**Hand-over after the customer visit: small arm for shared benches**

The customer assembles small devices at benches where people sit. They want to load testers and fixtures automatically, without a fence. They need a compact six-axis collaborative arm on its own bench stand. We expect to sell 200 a year.

- **Load:** 3 kg including gripper, its centre up to 100 mm in front of the tool face. The arm must hold this at full stretch without a time limit. Full-speed moves there are only occasional.
- **Reach:** tool face at least 530 mm from the shoulder joint.
- **Movement:** the base turns at least 150° each way and the wrist bends at least 80° each way. No joint is slower than 150°/s.
- **Accuracy:** returns to a taught point within 0.05 mm.
- **Size:** the stand fits a 360 × 360 mm space. The arm without stand weighs 25 kg at most.
- **Refitting:** the arm is sometimes lifted off its stand, and must go back without new teaching.
- **Grippers:** they have four M5 screws on a 40 mm circle, reaching 7 mm into the arm, and a 25 mm spigot 2.5 mm high.
- **Supply:** our control cabinet gives 48 V at up to 15 A, an enable line, an auxiliary line that stays live in a stop, a ready line and CAN.
- **Cables:** none outside above the base. The customer's air hose may run outside, and needs one tie point.
- **Safety:** the arm holds its pose when stopped or unpowered. A trapped person can be freed with drive power off. ISO 10218-1 and ISO/TS 15066 apply.
- **Surroundings:** indoors, dry, 10 to 35 °C, some cardboard dust.
- **Cost:** €9,000 to make, without cabinet.

We are an ordinary machine builder: turning, milling, sheet metal, welding, painting and assembly in house. Suppliers offer mouldings, forgings, castings of every kind, extrusions, printed parts, electronics and drive components.

The designer's answer:

**What 3 kg at full stretch asks of the joints**

1. **Lengths.** The upper arm is 200 mm, the forearm 230 mm and the wrist axis to the tool face 165 mm. That gives 595 mm of reach against the 530 mm asked. The last two lengths also have to house the roll and tool drives.

2. **Holding torques.** I estimate 2.3 kg for the links, 4.3 kg for the elbow with its drives, 1.7 kg for the wrist and 1.2 kg for the hand. With the arm level:
   - J2, shoulder: the load gives 3 × 9.81 × 0.695 = 20.5 N m and the arm's own weight about 26 N m, so 47 N m.
   - J3, elbow: about 24 N m.
   - J5, wrist bend: 3 × 9.81 × 0.265 + 1.2 × 9.81 × 0.10 = 9 N m. J4, forearm roll, sees the same when the hand points sideways.

**One kind of hollow joint, in four gear sizes**

3. **Strain-wave gears.** A planetary gear with one arc minute of play would move the tool 0.00029 × 595 = 0.17 mm, over three times the tolerance. Strain-wave gears have practically no play, and they leave the axis hollow for the cable.

4. **Gear sizes.** The motor, through ratio and efficiency, exceeds each gear's rating, so the gear sets the limit.

| Joint | Gear | Gear's rating / driver's limit | Needed | Next size down |
|---|---|---|---|---|
| J1, J2 | 20, 120:1 | 52 / 82 N m | 47 | 31, fails |
| J3 | 17, 100:1 | 31 / 54 N m | 24 | 10, fails |
| J4, J5 | 14, 100:1 | 10 / 19 N m | 9 | 5, fails |
| J6 | 11, 100:1 | 5 / 11 N m | load's offset only | – |

   J1 lifts nothing, but it swings the whole arm. At full stretch, with the load and the motor's own rotor, that is about 3.6 kg m² (17 J at 3.05 rad/s), and 82 N m bring it to full speed in 3.6 × 3.05 / 82 = 0.13 s. J3's smaller unit would need 0.2 s, so J1 shares J2's. Speeds are 175°/s at J1 and J2 (3500 rpm × 6 / 120), 240°/s at J3 and 300°/s beyond.

5. **Cartridges.** Frameless motor, spring-closed brake, two encoder rings and driver board sit in line behind each gear. The unit is built and run on the bench, then slid into its housing. A 19-bit ring on the output resolves 2π × 595 / 524,288 = 0.007 mm at the tool face. The three large joints share one rear layout and the three small ones another, so there are only two kinds of driver board.

**A fork for the upper arm**

6. **Two links.** A single link would be lighter. But the elbow and all beyond it, with the load, weigh about 100 N and would hang about 70 mm to one side of J2's gear bearing. That is 7 N m of steady tilt on it, with sag that changes with the pose. Two links straddle the 168 mm barrels instead. The near link is driven; the far one runs on ball bearings round hollow trunnions and carries the cable.

**A short wrist**

7. **Bend against torque.** The hand's hub sits 42 mm from J5 and its flat back, with the lid on, clears the wrist barrel by 2 mm, so the bend ends at 90°. Moving the hand out 20 mm would allow more bend, but adds (3 + 1.2) × 9.81 × 0.02 = 0.8 N m. J5 would then use 9.8 of its 10 N m. I keep it short.

**A harness that twists out of sight**

8. **Slack at J1 to J5.** One loose bundle runs from driver to driver through the joints. I allow under 360° of twist per metre, so J1's 170° needs at least 170 / 360 = 0.47 m of free cable. It lies as a loop in the base; J2 to J5 have coils, and no cable passes J6.

9. **Hard stops.** J1, J4 and J5 have stops just past their ranges. At J4 and J5 a 4 mm pin runs in an arc groove. J1 carries about 17 J at full speed. A rigid stop within 1° would average 17 / 0.0175 = 970 N m, so J1 gets polyurethane pads between a floating steel striker and a block keyed into the base. I expect about 11° of give and 290 N m, still to be tested.

**Stopping beside people**

10. **Brakes on every axis.** At the output they hold 0.8 × 120 = 96 N m at J2, 50 at J3 and 25 at J4 and J5, at least twice the static load. Losing the enable line or the drive rail closes them all. A guarded button on the base feeds the brake of the chosen axis from the auxiliary line.

**Housings with more room inside than at the mouth**

11. **Sand-cast A356.** The shoulder barrel is 98 mm wide inside, behind a 78 mm drive seat; elbow and wrist are alike in this. A die's solid core could not be drawn out. Milling the shoulder from solid would start from 112 × 168 × 190 mm, or 9.6 kg of aluminium. Sand cores make the cavity with cheap patterns, which suits 200 a year and the cost aim. Iron would weigh nearly three times as much.

12. **Links from 6061 plate.** They are flat trays with close-fitting hub or bearing seats, so they are milled in two set-ups and need no pattern.

**Off the stand and back**

13. **Stand.** A 320 × 320 × 10 mm steel plate lies on slotted 40 mm rails, which bolt to the bench. Four M14 screws hold the base. Two 8 mm pins 262 mm apart locate it, one in a hole and one in a slot, so tolerance in their spacing cannot jam them.

**Making**

- Base, shoulder, elbow, wrist, hand: cored sand castings, machined and painted.
- Links, covers, oval hand plates: milled 6061.
- Motor cans, hubs, shafts, gear housings, caps: turned, then drilled. Aluminium, with stainless steel for shafts and wrist hubs.
- Stand plate, bottom plate, panel, lids: laser-cut sheet. Bands: laser-cut strip, rolled.
- Stop pads: moulded TPU. Striker: blackened 42CrMo4.
- Bought: gears, motors, brakes, encoders, bearings, seals, connectors, rail profile.

**Assembly and service**

1. Build and run in the six cartridges.
2. Fit J1, stop block, pads and striker in the base; close it with panel and bottom plate.
3. Pin and bolt the base to the stand. Fit turret cup and shoulder, then the band over their radial screws.
4. Fit J2 in the shoulder, and J4 and then J3 in the elbow. Screw the driven link to J2 and then to J3. Add the far link, join the cable in it and fit both covers.
5. Fit the wrist, then J5. Put J6 in the hand on the bench, then join the hand to J5 and close the cable lid.
6. Test earth, brakes and stop circuit; set the encoder zeros.

For service inside the base, the arm is lifted off its stand, and the bottom plate then comes down 150 mm on its cable loops. The bands are peeled off and renewed.

**Check against the brief**

The cabinet's battery called for below is missing from the model that follows. The arm isn't released without it, nor before the controller's and drivers' safety limits have passed their tests.

- Load held at full stretch: not yet shown. On estimated weights J2 needs 47 of 52 N m, J3 24 of 31, J4 and J5 9 of 10. That spares only about a tenth at J2, J4 and J5, so the parts must be weighed and the sums redone before release. Motor temperature to be tested.
- Reach: met, 595 mm.
- Movement: angles met, ±170° at the base, ±90° at the wrist. Speed met only away from people, 175°/s at the slowest joints; beside them it is missed, as 1.6 J leaves J1 about 175 × √(1.6 / 17) = 54°/s at full stretch against the 150°/s asked. The customer must be asked whether that will do; the scanner that would allow more isn't in the model yet.
- Return within 0.05 mm: to be tested. The stretched aluminium arm grows 595 × 0.000023 = 0.014 mm per °C, so a warm-up or a correction in the controller must be worked out.
- Refitting without teaching: not shown. The pin slot's 0.02 mm of play alone can shift the tool face by 0.02 × (595 + 131) / 262 = 0.055 mm, so the slot needs a closer fit.
- Stand: met, 320 × 320 mm.
- Mass: met on an estimate of 20 kg against 25 kg; to be weighed.
- Gripper: met. The four M5 threads on a 40 mm circle are 8 mm deep for 7 mm of screw, and the 25 mm recess leaves 3 mm for the 2.5 mm spigot above the screw heads.
- Supply: the enable, auxiliary, ready and CAN lines are used as given; the current isn't shown. The main fuse is 12 A, but J1 and J2 at their limits and full speed would draw 2 × 82 × 3.05 / 0.65 / 48 = 16 A. The controller must cap the joints' total power.
- Cables and hose: met; an M4 pad behind the elbow takes the hose clip.
- Holding when stopped: met by the brake torques above.
- Freeing a person: one brake at a time can be opened while the auxiliary line is live; the force needed to push the joint is to be tested. An open brake at J2 or J3 can let the arm sink onto that person, so the driver closes it again above 5°/s, which is 0.05 m/s at full stretch, until the button is pressed anew; tests set the final speed. With the cabinet off the need is missed, as no brake can be opened. A battery in the cabinet must keep the auxiliary line, CAN and the pendant alive; its size has to be worked out, and the cabinet's owner must agree to it.
- ISO 10218-1, ISO/TS 15066, dust and temperature: to be tested. J1's 17 J at full speed is about ten times what ISO/TS 15066 allows against a chest (1.6 J), and 0.3 m from its axis its 82 N m can clamp a hand with 82 / 0.3 = 273 N, against 140 N allowed. So the controller has a safety-rated limit on speed and force, which only a safety scanner that finds nobody near may lift. J1 starts with 54°/s and 140 × 0.3 = 42 N m, and contact tests set the final values for all joints; beside people, loading takes longer. The chest's limit doesn't cover a seated person's head, which is within reach, so the controller's working space must leave it out.
- €9,000: not costed; suppliers' prices and our own hours must be added up before release. Sand castings, shared drives and only two kinds of driver board serve it.

**Trade-offs, and what stays open**

- J2, J3 and J6 have no hard stops, and those of J4 and J5 have no buffer. At 300°/s the load alone carries 0.5 × 3 × (0.265 × 5.24)² = 2.9 J. Stopped within 1°, that is 166 N m, or 5.4 kN on a 4 mm pin reaching at most 2.5 mm into aluminium, which is too much. Both need a buffer, and J2 a safety-rated limit like J3's.
- J1's pads must be renewed after a full-speed crash.
- The forearm folds between the links with 47 mm each side, which can trap a hand: at 140° it would lie between them for 72 mm past the elbow's barrel. A safety-rated limit in the controller ends J3's fold at 95°, where that is 13 mm. This keeps J5 at least 291 mm from the shoulder axis, against 150 mm at 140°, and so costs working room close to the column. To keep the forearm out altogether, the fold would have to end near 55°, which leaves J5 only the ring from 380 to 430 mm. Fingers can still be pinched in the crook of the elbow, so the contact tests must cover it; if they fail, J3 needs a lower force limit or the crook a guard.
- Full speed, reach and load together are not for continuous duty.

design.py (build123d, millimetres) builds the pieces and their assembly, and ends with product, the parts list, where each made piece names the folder of its shop programs. Its other words: bodies: what moves as one, the first standing still; joins: how the copies of a body hold; joints: a tree, each at 0 in the pose drawn; flexible: thin and springy; couples: gears, screws, belts and cables; cables: drawn only; order: each copy with the way it comes from, and how far; show: about six seconds of the product at work; stands: false if it is held, hung or bolted down; mounted: what a wall, door or bench holds; yearly: how many are made in a year; spec: the ratings, loads, sizes and flows of such a product; drives: what moves each axis; tools: tool points with their payload; unit: two parts of one bought reducer or screw. Part 1 of 4:

FILE: design.py
"""Six-axis arm for 3 kg on its bench stand: cast housings, milled links and six coaxial strain-wave joints."""

import math
from types import SimpleNamespace as Sizes
from typing import NamedTuple

from build123d import *


# Axes and pose
SHOULDER_HEIGHT = 297  # mounting face to J2
UPPER_ARM = 200  # J2 to J3
FOREARM = 230  # J3 to J5
TOOL_FACE = 165  # J5 to the flange
POSE = {"J1": 11, "J2": 44, "J3": -93, "J4": -14, "J5": -41, "J6": 9}  # from the arm standing straight up
TRAVEL = {"J1": 170, "J2": 120, "J3": 95, "J4": 170, "J5": 90, "J6": 360}  # each way; J3's ends keep all but the forearm's root out from between the links; just past J5's ends the hand's hub would meet the wrist's neck
PAYLOAD = 3

# Hard stops, one to two degrees past the ends of J1, J4 and J5
# J1's is a buffer. A lug under the turret cup meets the lug of a floating striker, which squeezes three of its six pads against the jaws of a block that is keyed in the base.
# From 175 degrees a second with 3 kg (17 J), and with the drive still pushing, the pads stop the arm in 11 degrees at 290 N m; the gear then bears 170 N m. Renew them after such a crash.
TURRET_STOP = Sizes(angle=105, bore=74.5, inner=78, root=0.5, corner=2.25, cup_lug=11, striker_lug=7, lug_high=5, collar=73)  # the lugs' widths are degrees
STOP_BLOCK = Sizes(od=93, t=5, grip=2, jaws=(63, 180, 297), jaw=12, jaw_high=8, keys=5, key=5, key_circle=96, key_t=4)  # jaws: degrees from the lug; the striker fits one way only
STRIKER = Sizes(od=97, pocket=8, deep=9, sweep=106)  # each pocket takes a jaw and two pads
STOP_PAD = Sizes(wide=7.6, high=8.7, slope=20, play=0.1)  # polyurethane of 74 Shore D; six-sided, so that it lies still in its pocket and fills only 72% of it
STOP_PIN = 16  # length of the hardened pins, which are pressed into holes from an undersize dowel reamer
WRIST_STOP = Sizes(angle=202.5, circle=61.5, pin=4, pin_top=9.5, groove=5, deep=3, past=1.5)  # a pin in the gear housing runs in a groove of the next link

# Fits and edges
SLIP, PRESS, NIP, BOND = 0.03, 0.02, 0.01, 0.05  # on the diameter; NIP is a ball bearing ring's interference, or its play where it slides
EDGE_BREAK = 0.3  # on cut edges that a hand meets; the programs break them, or the piece is tumbled
SEAM = 0.5  # between links that turn on each other
RING_GAP = 0.15  # under a hub or clamp ring, so that its screws clamp the narrowest bearing ring that is sold
LEAD, SMALL_LEAD = 0.5, 0.3  # lead-in chamfers
STOCK = 2.5  # left on a casting's machined faces
PRINT = 25  # length of a core print
CAST_FILLET = 3
PITCH = {2.5: 0.45, 3: 0.5, 4: 0.7, 5: 0.8, 6: 1, 10: 0.75, 14: 2}  # M10 is the service socket's fine thread
CLEAR = {2.5: 2.9, 3: 3.4, 4: 4.5, 5: 5.5, 6: 6.6}
COUNTERBORE = {3: 6, 4: 8, 6: 11}
SINK = 2.24  # ISO 10642 head over thread diameter
DOWEL = 8  # length of the pins that clock the drives, hubs and links
JIG_LEAD = 1  # a hand reamer's lead needs so much more hole under a pin; the drill's point lies deeper still

# Stand
STAND, STAND_T, STAND_CORNER = 320, 10, 10
RAIL, RAIL_R, RAIL_SLOT, RAIL_LIP, RAIL_DEEP, RAIL_ROOM, RAIL_CORE = 40, 2, 8.2, 4.5, 12.2, 20, 6.8  # 40 x 40 profile, slot 8
RAIL_AT = (STAND - RAIL) / 2
RAIL_SCREW, CROSS_SCREW, STAND_GRIP = 116, 64, 3.5  # the cross rails' screws lie half under the lugs
BOLT_X, BOLT_Y, BOLT, BOLT_CHAMFER = 43, 137, 14, 1  # the steel plate's 10 mm of thread outlasts the screw
RAIL_NOTCH, RAIL_NOTCH_DEEP = 16, 8  # under each base screw's thread, so that no screw can bottom on a rail
BASE_PIN, BASE_PIN_Y, BASE_PIN_OUT = 8, 131, 6  # two pins under the lugs bring the base back to its place
PIN_SLOT, PIN_SLOT_TRAVEL = BASE_PIN + 2 * NIP, 2  # the near pin stands in a reamed hole, the far one in a slot that points at it

# Base
BASE, BASE_R, SKIRT, SKIRT_DRAFT, BASE_WALL = 231, 41, 86, 1.6, 7
NECK, NECK_FOOT, NECK_TOP, EAVES_R = 105, 145, 163, 4
LUG, LUG_REACH, LUG_T, LUG_R, LUG_SLOT = 130, 150, 13, 8, 16
SPOT_FACE, LUG_SEAT = 30, 11.5  # machined seats under the base screws' washers
J1_SEAT = 146
FLOOR_RECESS, FLOOR_SIDE, FLOOR_R, FLOOR_SCREW, FLOOR_BOSS, FLOOR_BOSS_H, SHEET = 7, 221, 36, 94, 20, 22, 3
PANEL_W, PANEL_H, PANEL_Z, PANEL_X, PANEL_PAD, PANEL_R = 100, 50, 46, 112.5, 9, 6
WINDOW_W, WINDOW_H, PANEL_SCREW = 74, 34, (44, 18)
POWER_SOCKET = Sizes(d=20, flange=24, nut=23, pins=4, pin=2, at=24)  # GX20
SIGNAL_SOCKET = Sizes(d=16, flange=19, nut=19, pins=6, pin=1.5, at=-1.5)  # GX16
RELEASE_BUTTON = Sizes(d=16, head=18, cap=12, nut=18, thread=15, deep=26, tabs=7, at=-26.5)  # opens the brake that is chosen on the pendant, without drive power
BUTTON_GUARD = Sizes(od=22, bore=18.6, high=12, floor=1.5)  # the button lies 8 mm down in it
INLET_W, INLET_H, INLET_SCREW, INLET_AT, INLET_POST = 80, 60, (36, 26), (38, -62), 8
RESISTOR = Sizes(long=49, wide=28, body=15, foot=2.5, lug=9.3, tips=70, screws=(19.85, 10.7), at=(-50, -70))  # takes the braking energy, and is cooled by the bottom plate
THERMAL_SWITCH = Sizes(cap=17, body=15, high=11, top=20, tab=6.3, tabs=12, pitch=24, ear=8, t=0.6, preload=0.1)  # half-inch snap disc, pressed on the resistor's back
BOARD_T = 1.6

# Shoulder, elbow and links
HALF_BARREL = 84
SHOULDER_D, SHOULDER_ROOM, SHOULDER_BLEND = 112, 98, 8
ELBOW_D, ELBOW_ROOM, ELBOW_BLEND = 100, 87, 10
COLUMN_BAND, WRIST_BAND, BAND_T, BAND_GAP = (205, 222), (169, 184), 0.8, 0.4  # above the mounting face; from J3
TURRET_D, TURRET_BORE, TURRET_TOP, COLUMN_ROOM = 88, 74, 224, 78
SERVICE_Y, SERVICE_ANGLE, SERVICE_R, SERVICE_LUG, SERVICE_M = 70, 221, 63, 15, 10
PAD_SIDE, PAD_X, PAD_AT = 18, 52.5, (0, 8)  # pad behind the forearm; its screw takes a clip for a tool's hose
FOREARM_D, FOREARM_ROOM, FOREARM_SEAM = 75, 63, 164
LINK_T, LINK_FLOOR, LINK_RIM, LINK_WAIST_R, HUB_RECESS = 16.5, 8, 12, 303, 3
COVER_T, COVER_TOP, COVER_R, NOTCH_W, NOTCH_FLOOR = 12, 3, 6, 10, 3.5
COVER_SCREW_IN, COVER_SCREW_ROWS = 4.5, (79, 158)
CLIP_ROWS = 80, 120  # clamps for the cable in the idle link, on both sides of its plug
RETAINER_AT = 22  # two washers keep each idle bearing in the link
LAND, CAP_T = 14, 6  # length of a cartridge's seat; thickness of an idle cap

# Wrist and hand
WRIST_D, WRIST_HALF, WRIST_NECK, WRIST_ROOM, WRIST_BLEND = 75, 62, 74, 63, 5
ROLL_HUB_D, ROLL_HUB_BORE, ROLL_HUB_TOP, ROLL_HUB_FLOOR, NECK_ROOM = 54, 38, 187, 10, 40
HUB_AT, HUB_D, HAND_BACK, HAND_BLEND = 42, 67, 40.5, 8
HAND_D, HAND_SEAM, HAND_ROOM, HUB_ROOM, HUB_ROOM_HALF, HAND_LAND = 62, 137, 50, 54, 52, 21
OVAL_T, FAR_OVAL_T, OVAL_R = 6, 10, 4
PITCH_CIRCLE, HAND_SCREWS = 38.5, [(-17.5, 45), (17.5, 45), (0, 58.5)]
PITCH_HUB_T, PITCH_PILOT, OVAL_PILOT = 7, 29, 1.2
HAND_DOWELS, HAND_DOWEL_OUT = [(-24, 53), (24, 53)], 2.5  # they carry J5's torque from the near plate into the hand
COIL_ROOM, CHANNEL_W, CHANNEL_DEEP, CHANNEL_END = 56, 9, 6.5, 47.5  # pocket for J5's slack coil in the far oval plate, and its way on to the hand
LID_T, CABLE_LID_CIRCLE, CABLE_LID_SCREW, HAND_LID, HAND_LID_SCREW = 1, 61.5, (16, 60), (60, 123), (24.5, 57.5)
NOSE_FRONT, NOSE_R, FLANGE_D, FLANGE_R = 158.5, 2.5, 55, 1.5
TOOL_CIRCLE, TOOL_RECESS, TOOL_THREAD = 40, 25, 5
FLANGE_T, TOOL_RECESS_DEEP, TOOL_THREAD_DEEP = 12, 6, 8  # the flange reaches into the nose, so that its threads are blind

# Slack coils of the harness, from the axis outward: first and last radius, first and last height, turns, hand
BEND = 3.1  # the tightest bend, in diameters of the bundle
LINK_COIL = Sizes(radii=(31, 32), heights=(22.5, 15), turns=1.25, hand=-1)  # J2 and J3, in the idle link
ROLL_COIL = Sizes(radii=(23.5, 24.5), heights=(17.5, 5.5), turns=2.5, hand=1)  # J4, behind its driver
PITCH_COIL = Sizes(radii=(21, 25.5), heights=(8.3, 8.3), turns=1.25, hand=1)  # J5, in the far oval plate

# Ball bearings: bore, outside, width
MR117, B6701, B6801, B6803, B6805 = (7, 11, 3), (12, 18, 4), (12, 21, 5), (17, 26, 5), (25, 37, 7)
WAVE_WASHER = Sizes(od=20.6, bore=17, t=0.25, high=1, free=1.9, newtons=25)  # preloads the two 6801 of a small rotor

# Frameless motors
MOTOR_70 = Sizes(name="70", od=70, stack=10, end=5, gap_d=51, gap=0.6, bore=40, rim=2, slots=18, poles=20, torque=0.75, peak=2.1, rpm=3500, grams=(89, 103, 72))
MOTOR_60 = Sizes(name="60", od=60, stack=10, end=4.5, gap_d=43, gap=0.6, bore=33, rim=1.8, slots=18, poles=20, torque=0.5, peak=1.4, rpm=4000, grams=(68, 70, 54))
MOTOR_40 = Sizes(name="40", od=40, stack=12, end=3.6, gap_d=25.5, gap=0.4, bore=17, rim=1.5, slots=12, poles=14, torque=0.15, peak=0.42, rpm=5000, grams=(53, 30, 29))
ROTOR_OVER = 2  # the magnets stand out of the stack at each end

# The rear of a cartridge (brake, encoders, boards), in two sizes, measured back from the brake's seat
LARGE = Sizes(name="large", screw=3, brake_d=64, brake=16, brake_circle=50, brake_screw=22, disc=40, tail=16.9, flats=15.5, ring_seat=15, bore=13,
              ring_d=42, ring_hub=4, inner_ring_d=28, posts=(10, 8), stud=6, post_circle=56, board_d=64, board_hole=11, board_screw=6, lead_r=25.5, notch=7,
              tube=12, tube_bore=10, tube_seat=7, tube_press=2 * PRESS, bearing=B6701, bearing_name="6701", watts=8, lead=4, bus=4.8, cores=1.6,
              clip=Sizes(name="Cable clip", side=8, t=1, wide=8, post=180, high=12),
              plugs={"brake": (15, 72, -2), "encoder": (22, 152, -2), "service": (25, 270, 4)})
SMALL = Sizes(name="small", screw=2.5, brake_d=44, brake=12, brake_circle=36, brake_screw=16, disc=28, tail=11.9, flats=10.8, ring_seat=10, bore=7.8,
              ring_d=30, ring_hub=3, inner_ring_d=21, posts=(8, 5), stud=4, post_circle=37, board_d=44, board_hole=9, board_screw=5, lead_r=17.5, notch=5,
              tube=7, tube_bore=5.5, tube_seat=7.5, tube_press=1.5 * PRESS, bearing=MR117, bearing_name="MR117", watts=4, lead=2.8, bus=3, cores=1.3,
              clip=Sizes(name="Small cable clip", side=6, t=1, wide=6, post=300, high=3),
              plugs={"brake": (10, 77, -1.6), "encoder": (13, 255, -1.6)})
POST_ANGLE, LEAD_ANGLE = 60, 90  # brake screws stand at 0, 120 and 240
FLATS_PAST = 1  # the rotor shafts' flats run on past the brake's seat, so that the armature can push the disc against the back plate

# J1 to J3: closed hollow strain-wave units of the high-torque series; z = 0 under the unit's flange, the output looks up
# rated: the gear's; peak: where the driver's current limit is set; brake: its name and its torque at the motor
S20 = Sizes(name="20", od=95, flange=8, circle=84, body=74, depth=25.5, out=19, length=51.5, bore=21, shaft=26, out_d=62, out_circle=46, out_n=8, out_m=4,
            in_d=34, in_circle=27.5, keeper=12, ratio=120, rated=52, peak=82, brake=("Large", 0.8), efficiency=0.65, grams=(938, 276, 120), motor=MOTOR_70, rear=LARGE)
S17 = Sizes(name="17", od=84, flange=7, circle=74, body=64, depth=28.5, out=20, length=56.5, bore=19, shaft=24, out_d=54, out_circle=40, out_n=12, out_m=3,
            in_d=32, in_circle=25.5, keeper=10, ratio=100, rated=31, peak=54, brake=("Elbow", 0.5), efficiency=0.65, grams=(680, 200, 74), motor=MOTOR_60, rear=LARGE)
CAN_FLANGE, CAN_END, CAN_END_T, HUB_T, UNIT_SCREWS, OUT_THREAD = 5, 85.5, 8, 10, 12, 6
for s in S20, S17:
    s.input = s.out + 1 - s.length  # end of the input shaft
    s.stack = s.input - 2 - ROTOR_OVER - s.motor.stack  # the stator's shoulder
    s.back = s.out - CAN_END  # the brake's seat
    s.spigot, s.recess, s.hub = s.body + 4, s.od + 1.5, s.out_d + 6
    s.origin = HALF_BARREL + SEAM + HUB_RECESS - HUB_T - s.out  # from the middle of the barrel

# J4 to J6: cup sets in gear housings, size 14 of the high-torque series; z = 0 on the output bearing's outer face
S14 = Sizes(name="14", od=50, width=6, circle=44, screw=3, web=7, web_screw=12, cup=18.5, pitch_d=35.56, boss=23, boss_bore=11, boss_circle=17, boss_screw=10, boss_dowel=16,
            bearing=(30, 55, 10), rollers=42.1, room=50.5, housing=68, spigot=55, seat=14, mount_circle=61, mount=3, mount_screw=25, seal=(46, 52), hub_circle=22,
            ratio=100, rated=10, peak=19, brake=("Small", 0.25), efficiency=0.7, grams=(45, 18, 35, 71, 49), motor=MOTOR_40, rear=SMALL)
S11 = Sizes(name="11", od=40, width=5, circle=35, screw=2.5, web=6, web_screw=10, cup=17.2, pitch_d=27.94, boss=17.5, boss_bore=7, boss_circle=12.5, boss_screw=8, boss_dowel=14,
            bearing=(25, 41, 8), rollers=33, room=39, housing=FLANGE_D, spigot=45, seat=9.5, mount_circle=50, mount=2.5, mount_screw=20, seal=(34, 40), hub_circle=18,
            ratio=100, rated=5, peak=11, brake=("Tool", 0.1), efficiency=0.7, grams=(25, 10, 23, 28, 21), motor=MOTOR_40, rear=SMALL)
GEAR_HOLE = {2.5: 2.9, 3: 3.5}  # as the gears come
SMALL_CAN, CAN_FRONT, SHIELD_D, SHIELD_T = 45, 9.5, 41, 6
CAN_SEAT, CAN_SCREW_AT, CAN_SCREW = 8, 4.5, 2.5  # the motor goes into the gear housing last, and three radial screws hold it
CORD, GLAND_DEEP, GLAND_WIDE = 1, 0.8, 1.3  # the O-ring on the can's nose
# The cams are bored to order and pressed on the hollow shaft: a spacer stops on the front bearing, and two set screws in a collar bear on flats; from the can's front face
CAM_BORE, CAM_SPACER, CAM_SPACER_D, CAM_COLLAR, CAM_COLLAR_D, CAM_SCREW_AT, CAM_FLATS, CAM_FLATS_FROM = B6801[0], CAN_FRONT - B6801[2], 14.6, 12, 20, 9, 11.2, 6.5
CAM_END, INPUT_SEAL = 15.3, (SMALL.tube, CAM_BORE)  # past the shaft's end the collar holds a seal, which runs on the cable tube
SET_SCREW = 3, 4
SMALL_STACK, SMALL_BACK = 14, 37  # behind the can's front face: the stator's shoulder, the brake's seat
CLAMP_SPIGOT, CLAMP_T, CLAMP_COLLAR, SEAL_T, HUB_SPIGOT, SHAFT_COLLAR, CLAMP_SCREWS = 1, 2.5, 6, 3, 2, 2, 8
HOUSING_FACE, HUB_FOOT = CLAMP_SPIGOT - RING_GAP, RING_GAP - HUB_SPIGOT
for s in S14, S11:
    s.cup_face = -s.bearing[2] - SHAFT_COLLAR
    s.ring_face = s.cup_face - s.cup  # the circular spline's seat
    s.can = s.ring_face - s.width
    s.back = s.can - SMALL_BACK
J4_AT, J5_AT, J6_AT = FOREARM_SEAM - 7, WRIST_HALF + SEAM - PITCH_HUB_T, HAND_SEAM + S11.seat

UP, DOWN = (Align.CENTER, Align.CENTER, Align.MIN), (Align.CENTER, Align.CENTER, Align.MAX)
NEAR, FAR = Rot(90, 0, 0), Rot(90, 180, 0)  # turn z toward the near side (-y) and the far side (+y)


class Holes(NamedTuple):
    """Like holes in a face whose z points out of the metal. head: a counterbore's diameter and depth; sink: a countersink's diameter."""
    face: Plane
    spots: list
    d: float
    depth: float
    tapped: bool = False
    blind: bool = False
    head: tuple = ()
    sink: float = 0
    reamed: bool = False
    pilot: float = 1  # how much deeper than a blind reamed hole its drill goes
    point: float = 0  # depth of the drill's cone, where it is drawn

    @property
    def drill_d(self):
        return round(self.d - 0.2, 1) if self.reamed else round(self.d - (PITCH[self.d] if self.tapped else 0), 2)

    @property
    def drill_depth(self):
        return self.depth + self.blind * (3 * PITCH[self.d] if self.tapped else self.pilot)


class Seat(NamedTuple):
    """Stepped bores in a machined face: (diameter, depth, fits) from the widest."""
    face: Plane
    steps: list


def polar(r, angle):
    return r * math.cos(math.radians(angle)), r * math.sin(math.radians(angle))


def circle(d, n, start=0):
    return [polar(d / 2, start + 360 * k / n) for k in range(n)]


def corners(x, y):
    return [(x, y), (-x, y), (-x, -y), (x, -y)]


def keepers(spots):
    """The two opposite screws of a circle that hold a cartridge together on the bench."""
    return spots[::len(spots) // 2]


def others(spots):
    return [p for p in spots if p not in keepers(spots)]


def dowel_spot(d, n, turn=0):
    """Between the second and the third of a circle of n screws."""
    return polar(d / 2, 1.5 * 360 / n + turn)


def pin_holes(face, spots, d, depth, blind=True):
    """Reamed holes; the spots are those of the piece's own x and y, from whichever side they are reamed."""
    return Holes(face, [(x, -y if face.z_dir.Z < -0.5 else y) for x, y in spots], d, depth, blind=blind, reamed=True)


def dowel_hole(face, spot, d=3, through=0):
    return pin_holes(face, [spot], d, through or DOWEL / 2 + SEAM, blind=not through)


def jig_dowel_hole(face, spot, d=3):
    """Reamed by hand, down to the drill's point."""
    return dowel_hole(face, spot, d)._replace(depth=DOWEL / 2 + SEAM + JIG_LEAD, pilot=0, point=0.3 * d)


def top(z, frame=Location()):
    return Plane(frame * Pos(0, 0, z))


def bottom(z, frame=Location()):
    return Plane(frame * Pos(0, 0, z) * Rot(180, 0, 0))


def radial(r, z, angle):
    return Plane((*polar(r, angle), z), x_dir=(0, 0, 1), z_dir=(*polar(1, angle), 0))


def half_section(*points):
    """The half section of a round piece through (diameter, z) or (diameter, z, edge): an edge is a chamfer, or a radius if negative."""
    with BuildSketch(Plane.XZ) as section:
        with BuildLine():
            Polyline([(p[0] / 2, p[1]) for p in points], close=True)
        make_face()
        for d, z, edge in (p for p in points if len(p) == 3):
            corner = section.vertices().sort_by_distance((d / 2, z, 0))[0]
            chamfer(corner, edge) if edge > 0 else fillet(corner, -edge)
    return section.sketch


def turned(*points):
    with BuildPart() as piece:
        revolve(half_section(*points), Axis.Z)
    return piece.part


def drill(*patterns):
    for h in patterns:
        mouth = [(h.sink + 4, 2), (h.d, (h.d - h.sink) / 2)] if h.sink else [(h.head[0], 1), (h.head[0], -h.head[1]), (h.d, -h.head[1])] if h.head else [(h.d, 0)]
        pilot = [(h.drill_d, -h.depth), (h.drill_d, -h.drill_depth)] if h.drill_depth > h.depth else []
        hole = turned((0, mouth[0][1]), *mouth, (h.d, -h.depth), *pilot, (0, -h.drill_depth - h.point))
        with Locations(*[h.face.location * Pos(*p) for p in h.spots]):
            add(hole, mode=Mode.SUBTRACT)


def bore(*seats):
    for seat in seats:
        points, z = [(0, 0)], 0
        for d, depth, _ in seat.steps:
            points += [(d + 2 * LEAD, -z), (d, -z - LEAD), (d, -depth)]
            z = depth
        add(seat.face.location * turned(*points, (0, -z)), mode=Mode.SUBTRACT)


def ring(od, bore_d, z0, z1, mode=Mode.ADD):
    add(turned((bore_d, z0), (od, z0), (od, z1), (bore_d, z1)), mode=mode)


def stop_arc(joint, turn=0):
    """Where the middle of a wrist joint's stop groove starts, and how far it sweeps."""
    each_way = TRAVEL[joint] + WRIST_STOP.past
    return WRIST_STOP.angle + turn - each_way, 2 * each_way


def arc_slot(circle_d, start, sweep, width, z=0):
    with BuildSketch(Plane.XY.offset(z)) as slot:
        with BuildLine(mode=Mode.PRIVATE) as middle:
            CenterArc((0, 0), circle_d / 2, start, sweep)
        SlotArc(middle.edge(), width)
    return slot.sketch


def stop_groove(arc, z):
    return arc_slot(WRIST_STOP.circle, *arc, WRIST_STOP.groove, z)


def rim_gaps(bore_d, angles, tooth):
    """What is milled out of a rim to leave teeth at the angles, so many degrees wide, with flanks that point at the axis."""
    gaps = []
    for a, b in zip(angles, [*angles[1:], angles[0] + 360]):
        with BuildSketch() as gap:
            with BuildLine():
                inner, outer = [CenterArc((0, 0), bore_d / 2 + more, a + tooth / 2, b - a - tooth) for more in (0, 16)]
                for end in 0, 1:
                    Line(inner @ end, outer @ end)
            make_face()
            fillet(gap.vertices(), TURRET_STOP.corner)
        gaps.append(gap.sketch)
    return gaps


def cut_gaps(gaps, floor, depth):
    """From the floor up, or down if the depth is negative; the teeth keep a radius at their roots."""
    for gap in gaps:
        with BuildPart(mode=Mode.PRIVATE) as room:
            extrude(Pos(0, 0, floor) * gap, depth, (0, 0, 1))
            fillet(room.edges().group_by(Axis.Z)[0 if depth > 0 else -1], TURRET_STOP.root)
        add(room.part, mode=Mode.SUBTRACT)


def open_slots(places, width, z):
    """Round-ended notches: (x, y, angle of the opening)."""
    with BuildSketch(Plane.XY.offset(z)) as slots:
        with Locations(*[Pos(x, y) * Rot(0, 0, angle) * Pos(width, 0) for x, y, angle in places]):
            SlotCenterToCenter(2 * width, width)
    return slots.sketch


# ---------------------------------------------------------------- stand

RAIL_SCREWS = [(x, y) for x in (-RAIL_AT, RAIL_AT) for y in (-RAIL_SCREW, 0, RAIL_SCREW)]
CROSS_SCREWS = corners(CROSS_SCREW, RAIL_AT)
BASE_PINS = [(0, -BASE_PIN_Y), (0, BASE_PIN_Y)]
STAND_HOLES = [Holes(top(STAND_T), RAIL_SCREWS + CROSS_SCREWS, CLEAR[6], STAND_T, head=(COUNTERBORE[6], STAND_T - STAND_GRIP)),
               Holes(top(STAND_T), corners(BOLT_X, BOLT_Y) + corners(BOLT_Y, BOLT_X), BOLT, STAND_T, tapped=True, sink=BOLT + 2 * BOLT_CHAMFER),  # the arm can stand either way round
               pin_holes(top(STAND_T), BASE_PINS, BASE_PIN - PRESS, STAND_T, blind=False)]


def make_stand_plate():
    with BuildPart() as plate:
        Box(STAND, STAND, STAND_T, align=UP)
        chamfer(plate.edges().filter_by(Axis.Z), STAND_CORNER)
        drill(*STAND_HOLES)
    return plate.part


RAIL_NOTCHES = [(BOLT_Y - RAIL_AT, y, 0) for y in (-BOLT_X, BOLT_X)]


def rail_section():
    floor, lip = RAIL / 2 - RAIL_DEEP, RAIL / 2 - RAIL_LIP
    slot = [(RAIL / 2 + 1, RAIL_SLOT / 2), (lip, RAIL_SLOT / 2), (lip, RAIL_ROOM / 2), (lip - 3, RAIL_ROOM / 2), (floor, RAIL_ROOM / 2 - (lip - 3 - floor))]
    with BuildSketch() as section:
        RectangleRounded(RAIL, RAIL, RAIL_R)
        with PolarLocations(0, 4):
            Polygon(*[(x, -y) for x, y in slot], *slot[::-1], align=None, mode=Mode.SUBTRACT)
        Circle(RAIL_CORE / 2, mode=Mode.SUBTRACT)
        with Locations(*corners(lip - 0.5, lip - 0.5)):
            RectangleRounded(5, 5, 1, mode=Mode.SUBTRACT)
    return section.sketch


def rail(length):
    """It lies along y, and its notches open toward +x, the stand's outside."""
    with BuildPart() as bar:
        extrude(Plane.XZ * rail_section(), length / 2, both=True)
        extrude(open_slots(RAIL_NOTCHES, RAIL_NOTCH, RAIL / 2), -RAIL_NOTCH_DEEP, mode=Mode.SUBTRACT)
    return bar.part


def make_long_rail():
    return rail(STAND)


def make_cross_rail():
    return rail(STAND - 2 * RAIL)


# ---------------------------------------------------------------- base

PANEL = Plane((PANEL_X, 0, PANEL_Z), x_dir=(0, 1, 0), z_dir=(1, 0, 0))
BASE_SEAT = Seat(top(NECK_TOP), [(S20.recess, NECK_TOP - J1_SEAT, False), (S20.spigot, NECK_TOP - J1_SEAT + LAND, True)])
BASE_HOLES = [Holes(top(J1_SEAT), others(circle(S20.circle, UNIT_SCREWS)), 3, 9, tapped=True, blind=True),
              dowel_hole(top(J1_SEAT), dowel_spot(S20.circle, UNIT_SCREWS)),
              Holes(bottom(FLOOR_RECESS), corners(FLOOR_SCREW, FLOOR_SCREW), 4, 8.5, tapped=True, blind=True),
              pin_holes(bottom(0), BASE_PINS[:1], BASE_PIN, BASE_PIN_OUT + SEAM),
              Holes(PANEL, corners(*PANEL_SCREW), 4, PANEL_PAD, tapped=True)]
LUG_SLOTS = [(x, y, math.copysign(90, y)) for x, y in corners(BOLT_X, BOLT_Y)]
LUG_SEATS = Holes(top(LUG_T), corners(BOLT_X, BOLT_Y), SPOT_FACE, LUG_T - LUG_SEAT)
STOP_FOOT = J1_SEAT + CAN_FLANGE + S20.flange  # the stop block lies on the reducer's flange, under ten of its screws
KEY_ANGLES = [TURRET_STOP.angle + 360 * k / STOP_BLOCK.keys for k in range(STOP_BLOCK.keys)]
KEY_WAYS = [(*polar(STOP_BLOCK.key_circle / 2, angle), angle + 180) for angle in KEY_ANGLES]


def rounded_square(side, r, z):
    with BuildSketch(Plane.XY.offset(z)) as square:
        RectangleRounded(side, side, r)
    return square.sketch


def round_in_eight(d, z):
    """A circle in eight arcs, to meet a rounded square's sides and corners in a loft."""
    ends = sorted(90 * k + side * 17 for k in range(4) for side in (-1, 1))
    with BuildSketch(Plane.XY.offset(z)) as disc:
        with BuildLine():
            for a, b in zip(ends, ends[1:] + [ends[0] + 360]):
                CenterArc((0, 0), d / 2, a, b - a)
        make_face()
    return disc.sketch


def base_skin(stock=0):
    side, r = BASE - 2 * SKIRT_DRAFT, BASE_R - SKIRT_DRAFT
    lean = stock * SKIRT_DRAFT / SKIRT
    with BuildPart() as skin:
        with BuildSketch(Plane.XY.offset(-stock)) as foot:
            RectangleRounded(BASE + 2 * lean, BASE + 2 * lean, BASE_R + lean)
        extrude(amount=SKIRT + stock, taper=math.degrees(math.atan(SKIRT_DRAFT / SKIRT)))
        loft([rounded_square(side, r, SKIRT), round_in_eight(NECK + 0.8, NECK_FOOT)], ruled=True)
        with Locations((0, 0, NECK_FOOT)):
            Cone(NECK / 2 + 0.4, NECK / 2 - 0.4 * stock / (NECK_TOP - NECK_FOOT), NECK_TOP - NECK_FOOT + stock, align=UP)
        fillet([e for e in skin.edges() if any(all(abs(v.Z - z) < 0.01 for v in e.vertices()) for z in (SKIRT, NECK_FOOT))], EAVES_R)
        with BuildSketch(Plane.XY.offset(-stock)) as lugs:
            Rectangle(LUG, 2 * LUG_REACH)
            Rectangle(BASE - 2 * BASE_R, BASE - 2)
            fillet([v for v in lugs.vertices() if abs(abs(v.X) - LUG / 2) < 0.01], LUG_R)
        extrude(amount=LUG_T + stock, taper=1.5)
        with BuildSketch(Plane.YZ):  # a cove where each lug meets the skirt
            with Locations((0, LUG_T)):
                Rectangle(BASE + 2 * CAST_FILLET - 0.8, 2 * CAST_FILLET)
            with Locations(*[(y * (BASE / 2 + CAST_FILLET - 0.4), LUG_T + CAST_FILLET) for y in (-1, 1)]):
                Circle(CAST_FILLET, mode=Mode.SUBTRACT)
        extrude(amount=LUG / 2 - 1, both=True)
    return skin.part


def base_room():
    """The cored inside, with its prints."""
    side, r = BASE - 2 * BASE_WALL, BASE_R - BASE_WALL
    eaves, roof = SKIRT - 3, J1_SEAT - LAND
    with BuildPart() as bosses:  # for the bottom plate's screws
        with BuildSketch(Plane.XY.offset(FLOOR_RECESS - STOCK)):
            with PolarLocations(FLOOR_SCREW * math.sqrt(2) + FLOOR_BOSS / 2, 4, 45):
                SlotCenterToCenter(FLOOR_BOSS, FLOOR_BOSS)
        extrude(amount=FLOOR_BOSS_H - FLOOR_RECESS + STOCK)
        fillet(bosses.edges().group_by(Axis.Z)[-1], CAST_FILLET + 1)
    with BuildPart() as room:
        extrude(rounded_square(side, r, 0), -PRINT)
        extrude(rounded_square(side, r, 0), eaves, taper=math.degrees(math.atan(SKIRT_DRAFT / eaves)))
        loft([rounded_square(side - 2 * SKIRT_DRAFT, r - SKIRT_DRAFT, eaves), round_in_eight(NECK + BASE_WALL, roof)], ruled=True)
        fillet(room.edges().filter_by_position(Axis.Z, eaves - 0.1, eaves + 0.1).filter_by(Plane.XY), CAST_FILLET)
        add(turned((0, roof - 1), (S20.spigot - 2 * STOCK, roof - 1), (S20.spigot - 2 * STOCK, J1_SEAT + STOCK), (S20.recess - 2 * STOCK, J1_SEAT + STOCK, -CAST_FILLET),
                   (S20.recess - 2 * STOCK, NECK_TOP + PRINT), (0, NECK_TOP + PRINT)))
        add(bosses.part, mode=Mode.SUBTRACT)
        fillet(room.edges(Select.NEW).filter_by_position(Axis.Z, FLOOR_RECESS, FLOOR_BOSS_H + 1), CAST_FILLET)
        with BuildSketch(PANEL.offset(-PANEL_PAD)):  # pad behind the connector panel
            RectangleRounded(PANEL_W + 2, PANEL_H + 2, PANEL_R)
        extrude(amount=PANEL_PAD - 3, taper=-50, mode=Mode.SUBTRACT)
    return room.part


def make_base():
    with BuildPart() as base:
        add(base_skin())
        add(base_room(), mode=Mode.SUBTRACT)
        bore(BASE_SEAT)
        extrude(rounded_square(FLOOR_SIDE, FLOOR_R, 0), FLOOR_RECESS, mode=Mode.SUBTRACT)
        extrude(open_slots(LUG_SLOTS, LUG_SLOT, 0), LUG_T, mode=Mode.SUBTRACT)
        with BuildSketch():
            with Locations(BASE_PINS[1]):
                SlotCenterToCenter(PIN_SLOT_TRAVEL, PIN_SLOT, rotation=90)
        extrude(amount=BASE_PIN_OUT + SEAM, mode=Mode.SUBTRACT)
        extrude(open_slots(KEY_WAYS, STOP_BLOCK.key, NECK_TOP), STOP_FOOT - SEAM - NECK_TOP, mode=Mode.SUBTRACT)
        with BuildSketch(PANEL):
            RectangleRounded(PANEL_W + 1, PANEL_H + 1, PANEL_R + 0.5)
        extrude(amount=BASE_WALL, mode=Mode.SUBTRACT)
        with BuildSketch(PANEL):
            RectangleRounded(WINDOW_W, WINDOW_H, PANEL_R + 0.5)
        extrude(amount=-PANEL_PAD, mode=Mode.SUBTRACT)
        drill(*BASE_HOLES, LUG_SEATS)
    return base.part


INLET_POSTS = [(INLET_AT[0] + x, INLET_AT[1] + y) for x, y in corners(*INLET_SCREW)]
RESISTOR_SCREWS = [(RESISTOR.at[0] + x, RESISTOR.at[1] + y) for x, y in corners(*RESISTOR.screws)[::2]]
SWITCH_POSTS = [(RESISTOR.at[0], RESISTOR.at[1] + side * THERMAL_SWITCH.pitch / 2) for side in (-1, 1)]
BOTTOM_THREADS = Holes(top(SHEET), [*INLET_POSTS, *RESISTOR_SCREWS, *SWITCH_POSTS], 3, SHEET, tapped=True)


def make_bottom_plate():
    with BuildPart() as plate:
        extrude(rounded_square(FLOOR_SIDE - 1, FLOOR_R - 0.5, 0), SHEET)
        drill(Holes(top(SHEET), corners(FLOOR_SCREW, FLOOR_SCREW), CLEAR[4], SHEET), BOTTOM_THREADS)
    return plate.part


def make_connector_panel():
    with BuildPart() as panel:
        with BuildSketch():
            RectangleRounded(PANEL_W, PANEL_H, PANEL_R)
        extrude(amount=SHEET)
        drill(Holes(top(SHEET), corners(*PANEL_SCREW), CLEAR[4], SHEET), *[Holes(top(SHEET), [(s.at, 0)], s.d + 0.2, SHEET) for s in (POWER_SOCKET, SIGNAL_SOCKET, RELEASE_BUTTON)])
    return panel.part


GUARD_SECTION = [(RELEASE_BUTTON.d + 0.2, 0), (BUTTON_GUARD.od, 0, SMALL_LEAD), (BUTTON_GUARD.od, BUTTON_GUARD.high, LEAD), (BUTTON_GUARD.bore, BUTTON_GUARD.high, LEAD),
                 (BUTTON_GUARD.bore, BUTTON_GUARD.floor), (RELEASE_BUTTON.d + 0.2, BUTTON_GUARD.floor)]


def make_button_guard():
    return turned(*GUARD_SECTION)


def inlet_blank():
    with BuildPart() as board:
        with BuildSketch():
            RectangleRounded(INLET_W, INLET_H, 3)
        extrude(amount=BOARD_T)
        drill(Holes(top(BOARD_T), corners(*INLET_SCREW), 3.2, BOARD_T))
    return board.part


def make_inlet_board():
    with BuildPart() as board:
        add(inlet_blank())
        with BuildSketch():  # for the pins and pegs of the Mega-Fit supply socket
            with Locations(INLET_SOCKETS["power"].place):
                with Locations(*corners(HEAVY.pitch / 2, HEAVY.pitch / 2)):
                    Circle(HEAVY.pin_hole / 2)
                with Locations(*[(side * HEAVY.peg_x, HEAVY.peg_y) for side in (-1, 1)]):
                    Circle(HEAVY.peg_hole / 2)
        extrude(amount=BOARD_T, mode=Mode.SUBTRACT)
    return board.part


# ---------------------------------------------------------------- cast housings; barrels lie along y, and the moulds part on x = 0

def tee(barrel_d, half, tube_d, tube_end, blend, barrel_z=0):
    with BuildPart() as body:
        with Locations(Pos(0, 0, barrel_z) * NEAR):
            Cylinder(barrel_d / 2, 2 * half, rotation=(0, 0, -90 if tube_end > barrel_z else 90))
        with Locations((0, 0, (barrel_z + tube_end) / 2)):
            Cylinder(tube_d / 2, abs(tube_end - barrel_z), rotation=(0, 0, 90))
        fillet([e for e in body.edges() if e.geom_type not in (GeomType.LINE, GeomType.CIRCLE)], blend)
    return body.part


def barrel_core(half, recess, seat, spigot, room, far_land, far_bore):
    """The barrel's core with its prints: the drive's recess and land, the room, and the land of the idle cap."""
    return NEAR * turned((0, half + PRINT), (recess - 2 * STOCK, half + PRINT), (recess - 2 * STOCK, seat + STOCK, -CAST_FILLET), (spigot - 2 * STOCK, seat + STOCK),
                         (spigot - 2 * STOCK, seat - LAND), (room, seat - LAND - 2, -CAST_FILLET), (room, far_land + 1, -CAST_FILLET), (far_bore, far_land), (far_bore, -half - PRINT), (0, -half - PRINT))


def barrel_seats(s):
    depth = HALF_BARREL - s.origin + CAN_FLANGE
    return [Seat(top(HALF_BARREL, NEAR), [(s.recess, depth, False), (s.spigot, depth + LAND + 2, True)]), Seat(top(HALF_BARREL, FAR), [(s.od, CAP_T, True)])]


def barrel_holes(s):
    return [Holes(top(s.origin - CAN_FLANGE, NEAR), others(circle(s.circle, UNIT_SCREWS)), 3, 9, tapped=True, blind=True),
            dowel_hole(top(s.origin - CAN_FLANGE, NEAR), dowel_spot(s.circle, UNIT_SCREWS)),
            Holes(top(HALF_BARREL - CAP_T, FAR), circle(s.circle, 6), 3, 7, tapped=True, blind=True)]


def large_barrel_core(s, room):
    return barrel_core(HALF_BARREL, s.recess, s.origin - CAN_FLANGE, s.spigot, room, 18 - HALF_BARREL, s.spigot - 2)


def band_screws(d, z, thread, n, start, wall):
    return [Holes(radial(d / 2 - BAND_T, z, start + 360 * k / n), [(0, 0)], CLEAR[thread], wall, sink=thread * SINK + 1) for k in range(n)]


COLUMN_END = NECK_TOP + SEAM - SHOULDER_HEIGHT
COLUMN_GROOVE = [z - SHOULDER_HEIGHT for z in COLUMN_BAND]
SERVICE = Plane((polar(SERVICE_R, SERVICE_ANGLE)[0], SERVICE_Y, polar(SERVICE_R, SERVICE_ANGLE)[1]), x_dir=(0, 1, 0), z_dir=(polar(1, SERVICE_ANGLE)[0], 0, polar(1, SERVICE_ANGLE)[1]))
TURRET_FOOT = J1_SEAT + CAN_FLANGE + S20.out + HUB_T - HUB_RECESS
STOP_ROOM = STRIKER.od + 2 * SEAM, TURRET_FOOT + TURRET_STOP.lug_high - NECK_TOP  # in the column's mouth, round the striker
TURRET_DOWEL = polar((TURRET_D + TURRET_BORE) / 4, 30)
SHOULDER_SEATS = barrel_seats(S20) + [Seat(bottom(COLUMN_END), [(*STOP_ROOM, False), (TURRET_D, TURRET_TOP - NECK_TOP - SEAM, True)])]
SHOULDER_HOLES = barrel_holes(S20)
COLUMN_DOWEL = jig_dowel_hole(bottom(TURRET_TOP - SHOULDER_HEIGHT), TURRET_DOWEL, 4)
COLUMN_SCREWS = band_screws(NECK, sum(COLUMN_GROOVE) / 2, 5, 6, 0, (NECK - TURRET_D) / 2)
SERVICE_HOLES = [Holes(SERVICE, [(0, 0)], SERVICE_M, 8.5, tapped=True, blind=True), Holes(SERVICE, [(0, 0)], 6.8, SERVICE_R - S20.spigot / 2 + 2)]


def shoulder_skin(stock=0):
    x, z = polar(SERVICE_R, SERVICE_ANGLE)
    dx, dz = polar(SERVICE_LUG / 2, SERVICE_ANGLE + 90)
    with BuildPart() as lug:
        with BuildSketch(Plane.XZ.offset(-SERVICE_Y)):
            Polygon((x - dx, z - dz), (x + dx, z + dz), (-12, 2 - SHOULDER_D / 2), (-12, -20), (x - dx, -20), align=None)
        extrude(amount=SERVICE_LUG, both=True)
        with BuildSketch(Plane.YZ):
            with Locations((SERVICE_Y, 0)):
                Rectangle(SERVICE_LUG + 3, 2 * SHOULDER_D)
        extrude(amount=-SERVICE_R, taper=2, mode=Mode.INTERSECT)
    with BuildPart() as skin:
        add(tee(SHOULDER_D, HALF_BARREL + stock, NECK, COLUMN_END - stock, SHOULDER_BLEND))
        add(lug.part)
    return skin.part


def shoulder_room():
    seat = TURRET_TOP - SHOULDER_HEIGHT - STOCK
    with BuildPart() as room:
        add(large_barrel_core(S20, SHOULDER_ROOM))
        add(turned((0, COLUMN_END - PRINT), (TURRET_D - 2 * STOCK, COLUMN_END - PRINT), (TURRET_D - 2 * STOCK, seat - STOCK), (COLUMN_ROOM - 4, seat + 2), (COLUMN_ROOM - 4, 0), (0, 0)))
    return room.part


def make_shoulder():
    with BuildPart() as shoulder:
        add(shoulder_skin())
        add(shoulder_room(), mode=Mode.SUBTRACT)
        bore(*SHOULDER_SEATS)
        ring(NECK + 2, NECK - 2 * BAND_T, *COLUMN_GROOVE, mode=Mode.SUBTRACT)
        drill(*SHOULDER_HOLES, COLUMN_DOWEL, *COLUMN_SCREWS, *SERVICE_HOLES)
    return shoulder.part


PAD = Plane((PAD_X, *PAD_AT), x_dir=(0, 1, 0), z_dir=(1, 0, 0))
ELBOW_SEATS = barrel_seats(S17) + [Seat(top(FOREARM_SEAM), [(S14.housing + 0.5, FOREARM_SEAM - J4_AT + S14.seat, False), (S14.spigot, FOREARM_SEAM - J4_AT + S14.seat + LAND + 2, True)])]
ELBOW_HOLES = barrel_holes(S17) + [Holes(top(J4_AT - S14.seat), others(circle(S14.mount_circle, CLAMP_SCREWS)), 3, 8.5, tapped=True, blind=True),
                                   dowel_hole(top(J4_AT - S14.seat), dowel_spot(S14.mount_circle, CLAMP_SCREWS))]
PAD_HOLE = Holes(PAD, [(0, 0)], 4, 11, tapped=True)


def elbow_skin(stock=0):
    with BuildPart() as skin:
        add(tee(ELBOW_D, HALF_BARREL + stock, FOREARM_D, FOREARM_SEAM + stock, ELBOW_BLEND))
        with BuildSketch(PAD):
            RectangleRounded(PAD_SIDE, PAD_SIDE, 2)
        extrude(amount=-7, taper=-3)
        fillet([e for e in skin.edges(Select.LAST) if all(abs(math.hypot(v.X, v.Z) - ELBOW_D / 2) < 0.01 and abs(v.Y) < PAD_SIDE and v.X > ELBOW_D / 2 - 7 for v in e.vertices())], 2)
    return skin.part


def elbow_room():
    seat, mouth, land = J4_AT - S14.seat, S14.housing + 0.5 - 2 * STOCK, S14.spigot - 2 * STOCK
    with BuildPart() as room:
        add(large_barrel_core(S17, ELBOW_ROOM))
        add(turned((0, 0), (FOREARM_ROOM, 0), (FOREARM_ROOM, seat - LAND - 2, -CAST_FILLET), (land, seat - LAND), (land, seat + STOCK), (mouth, seat + STOCK, -CAST_FILLET),
                   (mouth, FOREARM_SEAM + PRINT), (0, FOREARM_SEAM + PRINT)))
    return room.part


def make_elbow():
    with BuildPart() as elbow:
        add(elbow_skin())
        add(elbow_room(), mode=Mode.SUBTRACT)
        bore(*ELBOW_SEATS)
        drill(*ELBOW_HOLES, PAD_HOLE)
    return elbow.part


NECK_END = FOREARM_SEAM + SEAM - FOREARM
WRIST_GROOVE = [z - FOREARM for z in WRIST_BAND]
WRIST_LAND = 7  # behind the idle cap
J5_TURN = 180  # the drive's plugs look toward the forearm
WRIST_SEATS = [Seat(top(WRIST_HALF, NEAR), [(S14.housing + 0.5, WRIST_HALF - J5_AT + S14.seat, False), (S14.spigot, WRIST_HALF - J5_AT + S14.seat + LAND + 2, True)]),
               Seat(top(WRIST_HALF, FAR), [(S14.housing, CAP_T, True)]), Seat(bottom(NECK_END), [(ROLL_HUB_D, ROLL_HUB_TOP - FOREARM_SEAM - SEAM, True)])]
WRIST_HOLES = [Holes(top(J5_AT - S14.seat, NEAR), others(circle(S14.mount_circle, CLAMP_SCREWS)), 3, 8.5, tapped=True, blind=True),
               dowel_hole(top(J5_AT - S14.seat, NEAR), dowel_spot(S14.mount_circle, CLAMP_SCREWS, J5_TURN)),
               Holes(top(WRIST_HALF - CAP_T, FAR), circle(S14.mount_circle, 4, 45), 3, 5.8, tapped=True, blind=True)]
NECK_SCREWS = band_screws(WRIST_NECK, sum(WRIST_GROOVE) / 2, 4, 4, 45, (WRIST_NECK - ROLL_HUB_D) / 2)
ROLL_DOWEL = (ROLL_HUB_D + ROLL_HUB_BORE) / 4, 0
NECK_DOWEL = jig_dowel_hole(bottom(ROLL_HUB_TOP - FOREARM), ROLL_DOWEL)
NECK_STOP, OVAL_STOP = stop_arc("J4"), stop_arc("J5", J5_TURN)


def wrist_skin(stock=0):
    return tee(WRIST_D, WRIST_HALF + stock, WRIST_NECK, NECK_END - stock, WRIST_BLEND)


def wrist_room():
    seat = ROLL_HUB_TOP - FOREARM - STOCK
    with BuildPart() as room:
        add(barrel_core(WRIST_HALF, S14.housing + 0.5, J5_AT - S14.seat, S14.spigot, WRIST_ROOM, CAP_T + WRIST_LAND + 2 - WRIST_HALF, S14.spigot - 1))
        add(turned((0, NECK_END - PRINT), (ROLL_HUB_D - 2 * STOCK, NECK_END - PRINT), (ROLL_HUB_D - 2 * STOCK, seat), (NECK_ROOM, seat + 2), (NECK_ROOM, 0), (0, 0)))
    return room.part


def make_wrist():
    with BuildPart() as wrist:
        add(wrist_skin())
        add(wrist_room(), mode=Mode.SUBTRACT)
        bore(*WRIST_SEATS)
        ring(WRIST_NECK + 2, WRIST_NECK - 2 * BAND_T, *WRIST_GROOVE, mode=Mode.SUBTRACT)
        extrude(stop_groove(NECK_STOP, NECK_END), WRIST_STOP.deep, (0, 0, 1), mode=Mode.SUBTRACT)
        drill(*WRIST_HOLES, NECK_DOWEL, *NECK_SCREWS)
    return wrist.part


HAND_HALF = WRIST_HALF + SEAM
HAND_SEAT = Seat(top(HAND_SEAM), [(S11.spigot, HAND_LAND + 2, True)])
HAND_HOLES = [Holes(top(HAND_SEAM), others(circle(S11.mount_circle, CLAMP_SCREWS)), 2.5, 8, tapped=True, blind=True),
              dowel_hole(top(HAND_SEAM), dowel_spot(S11.mount_circle, CLAMP_SCREWS), S11.mount),
              *[Holes(top(HAND_HALF, side), HAND_SCREWS, 3, HAND_HALF - HUB_ROOM_HALF, tapped=True) for side in (NEAR, FAR)],
              Holes(top(HAND_HALF, NEAR), HAND_DOWELS, 3, DOWEL - HAND_DOWEL_OUT + SEAM, blind=True, reamed=True),
              Holes(top(HAND_HALF, FAR), [(0, CHANNEL_END)], CHANNEL_W, HAND_HALF - HUB_ROOM_HALF + CAST_FILLET),
              Holes(bottom(HAND_BACK), corners(*HAND_LID_SCREW), 2.5, 6, tapped=True, blind=True)]


def hand_skin(stock=0):
    """The hub is half a drum: its flat back passes the wrist barrel."""
    with BuildPart() as skin:
        add(tee(HUB_D, HAND_HALF + stock, HAND_D, HAND_SEAM + stock, HAND_BLEND, HUB_AT))
        split(bisect_by=Plane.XY.offset(HAND_BACK - stock))
    return skin.part

def hand_room():
    land = S11.spigot - 2 * STOCK
    with BuildPart() as room:
        with BuildSketch(Plane.XZ):
            with Locations((0, HUB_AT - HUB_ROOM)):
                SlotCenterToCenter(2 * HUB_ROOM, HUB_ROOM, rotation=90)
        extrude(amount=HUB_ROOM_HALF, both=True)
        fillet(room.faces().filter_by(Axis.Y).edges(), CAST_FILLET)
        split(bisect_by=Plane.XY.offset(HAND_BACK - PRINT))
        add(turned((0, HUB_AT), (HAND_ROOM, HUB_AT), (HAND_ROOM, HAND_SEAM - HAND_LAND - 3, -CAST_FILLET), (land, HAND_SEAM - HAND_LAND), (land, HAND_SEAM + PRINT), (0, HAND_SEAM + PRINT)))
    return room.part


def make_hand():
    with BuildPart() as hand:
        add(hand_skin())
        add(hand_room(), mode=Mode.SUBTRACT)
        bore(HAND_SEAT)
        drill(*HAND_HOLES)
    return hand.part


def band(d, limits):
    """A rolled strip that hides the radial screws of a roll joint, and is peeled off and renewed at a repair; its ends meet at the rear."""
    with BuildPart() as strip:
        ring(d, d - 2 * BAND_T, 0.1, limits[1] - limits[0] - 0.1)
        Box(d, BAND_GAP, d, align=(Align.MIN, Align.CENTER, Align.CENTER), mode=Mode.SUBTRACT)
    return strip.part


def make_column_band():
    return band(NECK, COLUMN_BAND)


def make_wrist_band():
    return band(WRIST_NECK, WRIST_BAND)


# ---------------------------------------------------------------- links and plates; y runs along the link, z outward

WAIST_Y = ((LINK_WAIST_R + SHOULDER_D / 2) ** 2 - (LINK_WAIST_R + ELBOW_D / 2) ** 2 + UPPER_ARM ** 2) / (2 * UPPER_ARM)
WAIST = Vector(math.sqrt((LINK_WAIST_R + SHOULDER_D / 2) ** 2 - WAIST_Y ** 2), WAIST_Y)  # centre of the arc that touches both ends


def link_outline(inset=0, z=0):
    elbow = Vector(0, UPPER_ARM)
    a, b = WAIST.normalized() * (SHOULDER_D / 2 - inset), elbow + (WAIST - elbow).normalized() * (ELBOW_D / 2 - inset)
    with BuildSketch(Plane.XY.offset(z)) as outline:
        with BuildLine():
            ThreePointArc((-a.X, a.Y), (0, inset - SHOULDER_D / 2), a)
            waist = ThreePointArc(a, WAIST - (LINK_WAIST_R + inset, 0), b)
            ThreePointArc(b, elbow + (0, ELBOW_D / 2 - inset), (-b.X, b.Y))
            mirror(waist, Plane.YZ)
        make_face()
    return outline.sketch


def cover_notches():
    """Each cover screw's place, and the angle at which its notch opens."""
    low, high, r = SHOULDER_D / 2 - COVER_SCREW_IN, ELBOW_D / 2 - COVER_SCREW_IN, LINK_WAIST_R + COVER_SCREW_IN
    slants = [math.degrees(math.asin((WAIST_Y - y) / r)) for y in COVER_SCREW_ROWS]
    right = [(low, 0, 0), *[(WAIST.X - polar(r, a)[0], y, a) for a, y in zip(slants, COVER_SCREW_ROWS)], (high, UPPER_ARM, 0)]
    return [(0, -low, -90), *right, (0, UPPER_ARM + high, 90), *[(-x, y, 180 - a) for x, y, a in right[::-1]]]


COVER_SCREWS = [(x, y) for x, y, _ in cover_notches()]
LINK_ENDS = [(S20, 0), (S17, UPPER_ARM)]
LINK_THREADS = Holes(top(LINK_T), COVER_SCREWS, 4, 9.5, tapped=True, blind=True)
DRIVE_SEATS = [Seat(bottom(0, Pos(0, y)), [(s.hub, HUB_RECESS, True)]) for s, y in LINK_ENDS]
DRIVE_HOLES = [h for s, y in LINK_ENDS for h in (Holes(top(LINK_FLOOR, Pos(0, y)), others(circle(s.out_circle, s.out_n)), CLEAR[s.out_m], LINK_FLOOR),
                                                  dowel_hole(top(LINK_FLOOR, Pos(0, y)), dowel_spot(s.out_circle, s.out_n), through=LINK_FLOOR),
                                                  Holes(top(LINK_FLOOR, Pos(0, y)), [(0, 0)], LARGE.tube, LINK_FLOOR))]
IDLE_SEATS = [Seat(top(LINK_FLOOR, Pos(0, y)), [(B6805[1] - NIP, B6805[2], True)]) for _, y in LINK_ENDS]
IDLE_LIP = B6805[1] - 3.5
CLIP_SCREWS, RETAINERS = [(LARGE.clip.side, y) for y in CLIP_ROWS], [(x, y) for _, y in LINK_ENDS for x in (-RETAINER_AT, RETAINER_AT)]
IDLE_THREADS = Holes(top(LINK_FLOOR), CLIP_SCREWS + RETAINERS, 3, 5, tapped=True, blind=True)
COVER_HOLES = Holes(top(NOTCH_FLOOR), COVER_SCREWS, CLEAR[4], NOTCH_FLOOR)


def link_tray():
    with BuildPart() as tray:
        extrude(link_outline(), LINK_T, (0, 0, 1))
        extrude(link_outline(LINK_RIM, LINK_FLOOR), LINK_T, (0, 0, 1), mode=Mode.SUBTRACT)
        drill(LINK_THREADS)
    return tray.part


def make_drive_link():
    with BuildPart() as link:
        add(link_tray())
        bore(*DRIVE_SEATS)
        drill(*DRIVE_HOLES)
    return link.part


def make_idle_link():
    with BuildPart() as link:
        add(link_tray())
        bore(*IDLE_SEATS)
        drill(Holes(top(LINK_FLOOR), [(0, y) for _, y in LINK_ENDS], IDLE_LIP, LINK_FLOOR), IDLE_THREADS)
    return link.part


def make_link_cover():
    with BuildPart() as cover:
        extrude(link_outline(), COVER_T, (0, 0, 1))
        fillet(cover.edges().group_by(Axis.Z)[-1], COVER_R)
        extrude(link_outline(LINK_RIM), COVER_T - COVER_TOP, (0, 0, 1), mode=Mode.SUBTRACT)
        with BuildSketch(Plane.XY.offset(NOTCH_FLOOR)):
            with Locations(*[Pos(x, y) * Rot(0, 0, a) * Pos(NOTCH_W / 2, 0) for x, y, a in cover_notches()]):
                SlotCenterToCenter(NOTCH_W, NOTCH_W)
        extrude(amount=COVER_T, mode=Mode.SUBTRACT)
        drill(COVER_HOLES)
    return cover.part


def egg(large, small, apart):
    """Two circles, the large one on the origin, and their tangents."""
    slant = math.degrees(math.asin((large - small) / 2 / apart))
    a, b = Vector(*polar(large / 2, slant)), Vector(*polar(small / 2, slant)) + (0, apart)
    with BuildSketch() as outline:
        with BuildLine():
            ThreePointArc((-a.X, a.Y), (0, -large / 2), a)
            flank = Line(a, b)
            ThreePointArc(b, (0, apart + small / 2), (-b.X, b.Y))
            mirror(flank, Plane.YZ)
        make_face()
    return outline.sketch


def oval_outline(inset=0):
    return egg(WRIST_D - 2 * inset, HUB_D - 2 * inset, HUB_AT)


def coil_pocket(inset=0):
    return egg(COIL_ROOM - 2 * inset, CHANNEL_W + 3 - 2 * inset, CHANNEL_END)


OVAL_GRIP = 2.8  # metal under the small screws' heads
PITCH_SCREWS, PITCH_DOWELS = circle(PITCH_CIRCLE, 3, -90), circle(PITCH_CIRCLE, 3, 90)[1:]
NEAR_OVAL_HOLES = [Holes(top(OVAL_T), PITCH_SCREWS, CLEAR[4], OVAL_T, head=(COUNTERBORE[4], 4)), Holes(top(OVAL_T), HAND_SCREWS, CLEAR[3], OVAL_T, head=(COUNTERBORE[3], OVAL_T - OVAL_GRIP))]
PILOTED_SLIP = 0.05  # the pilot centres the plate on the pitch hub, so that pair of dowels has more room
NEAR_OVAL_DOWELS = [pin_holes(bottom(0), spots, 3 + room, HAND_DOWEL_OUT + SEAM) for spots, room in ((HAND_DOWELS, SLIP), (PITCH_DOWELS, PILOTED_SLIP))]
CABLE_LID_SCREWS = [*[polar(CABLE_LID_CIRCLE / 2, angle) for angle in (165, 240, 300, 15)], *corners(*CABLE_LID_SCREW)[:2]]
TRUNNION_BORE = 12
FAR_OVAL_HOLES = [Holes(top(FAR_OVAL_T), HAND_SCREWS, CLEAR[3], FAR_OVAL_T, head=(COUNTERBORE[3], FAR_OVAL_T - OVAL_GRIP)),
                  Holes(top(FAR_OVAL_T), CABLE_LID_SCREWS, 2.5, FAR_OVAL_T, tapped=True),
                  Holes(top(FAR_OVAL_T), [(0, 0)], TRUNNION_BORE, FAR_OVAL_T + SEAM + B6803[2]), Holes(top(FAR_OVAL_T), [(0, CHANNEL_END)], CHANNEL_W, FAR_OVAL_T)]


def make_near_oval_plate():
    with BuildPart() as plate:
        extrude(oval_outline(), OVAL_T, (0, 0, 1))
        fillet(plate.edges().group_by(Axis.Z)[-1], OVAL_R)
        add(turned((0, 0), (PITCH_PILOT - SLIP, 0), (PITCH_PILOT - SLIP, -OVAL_PILOT, SMALL_LEAD), (0, -OVAL_PILOT)))  # pilot in the pitch hub
        extrude(stop_groove(OVAL_STOP, 0), WRIST_STOP.deep, (0, 0, 1), mode=Mode.SUBTRACT)
        drill(*NEAR_OVAL_HOLES, *NEAR_OVAL_DOWELS)
    return plate.part
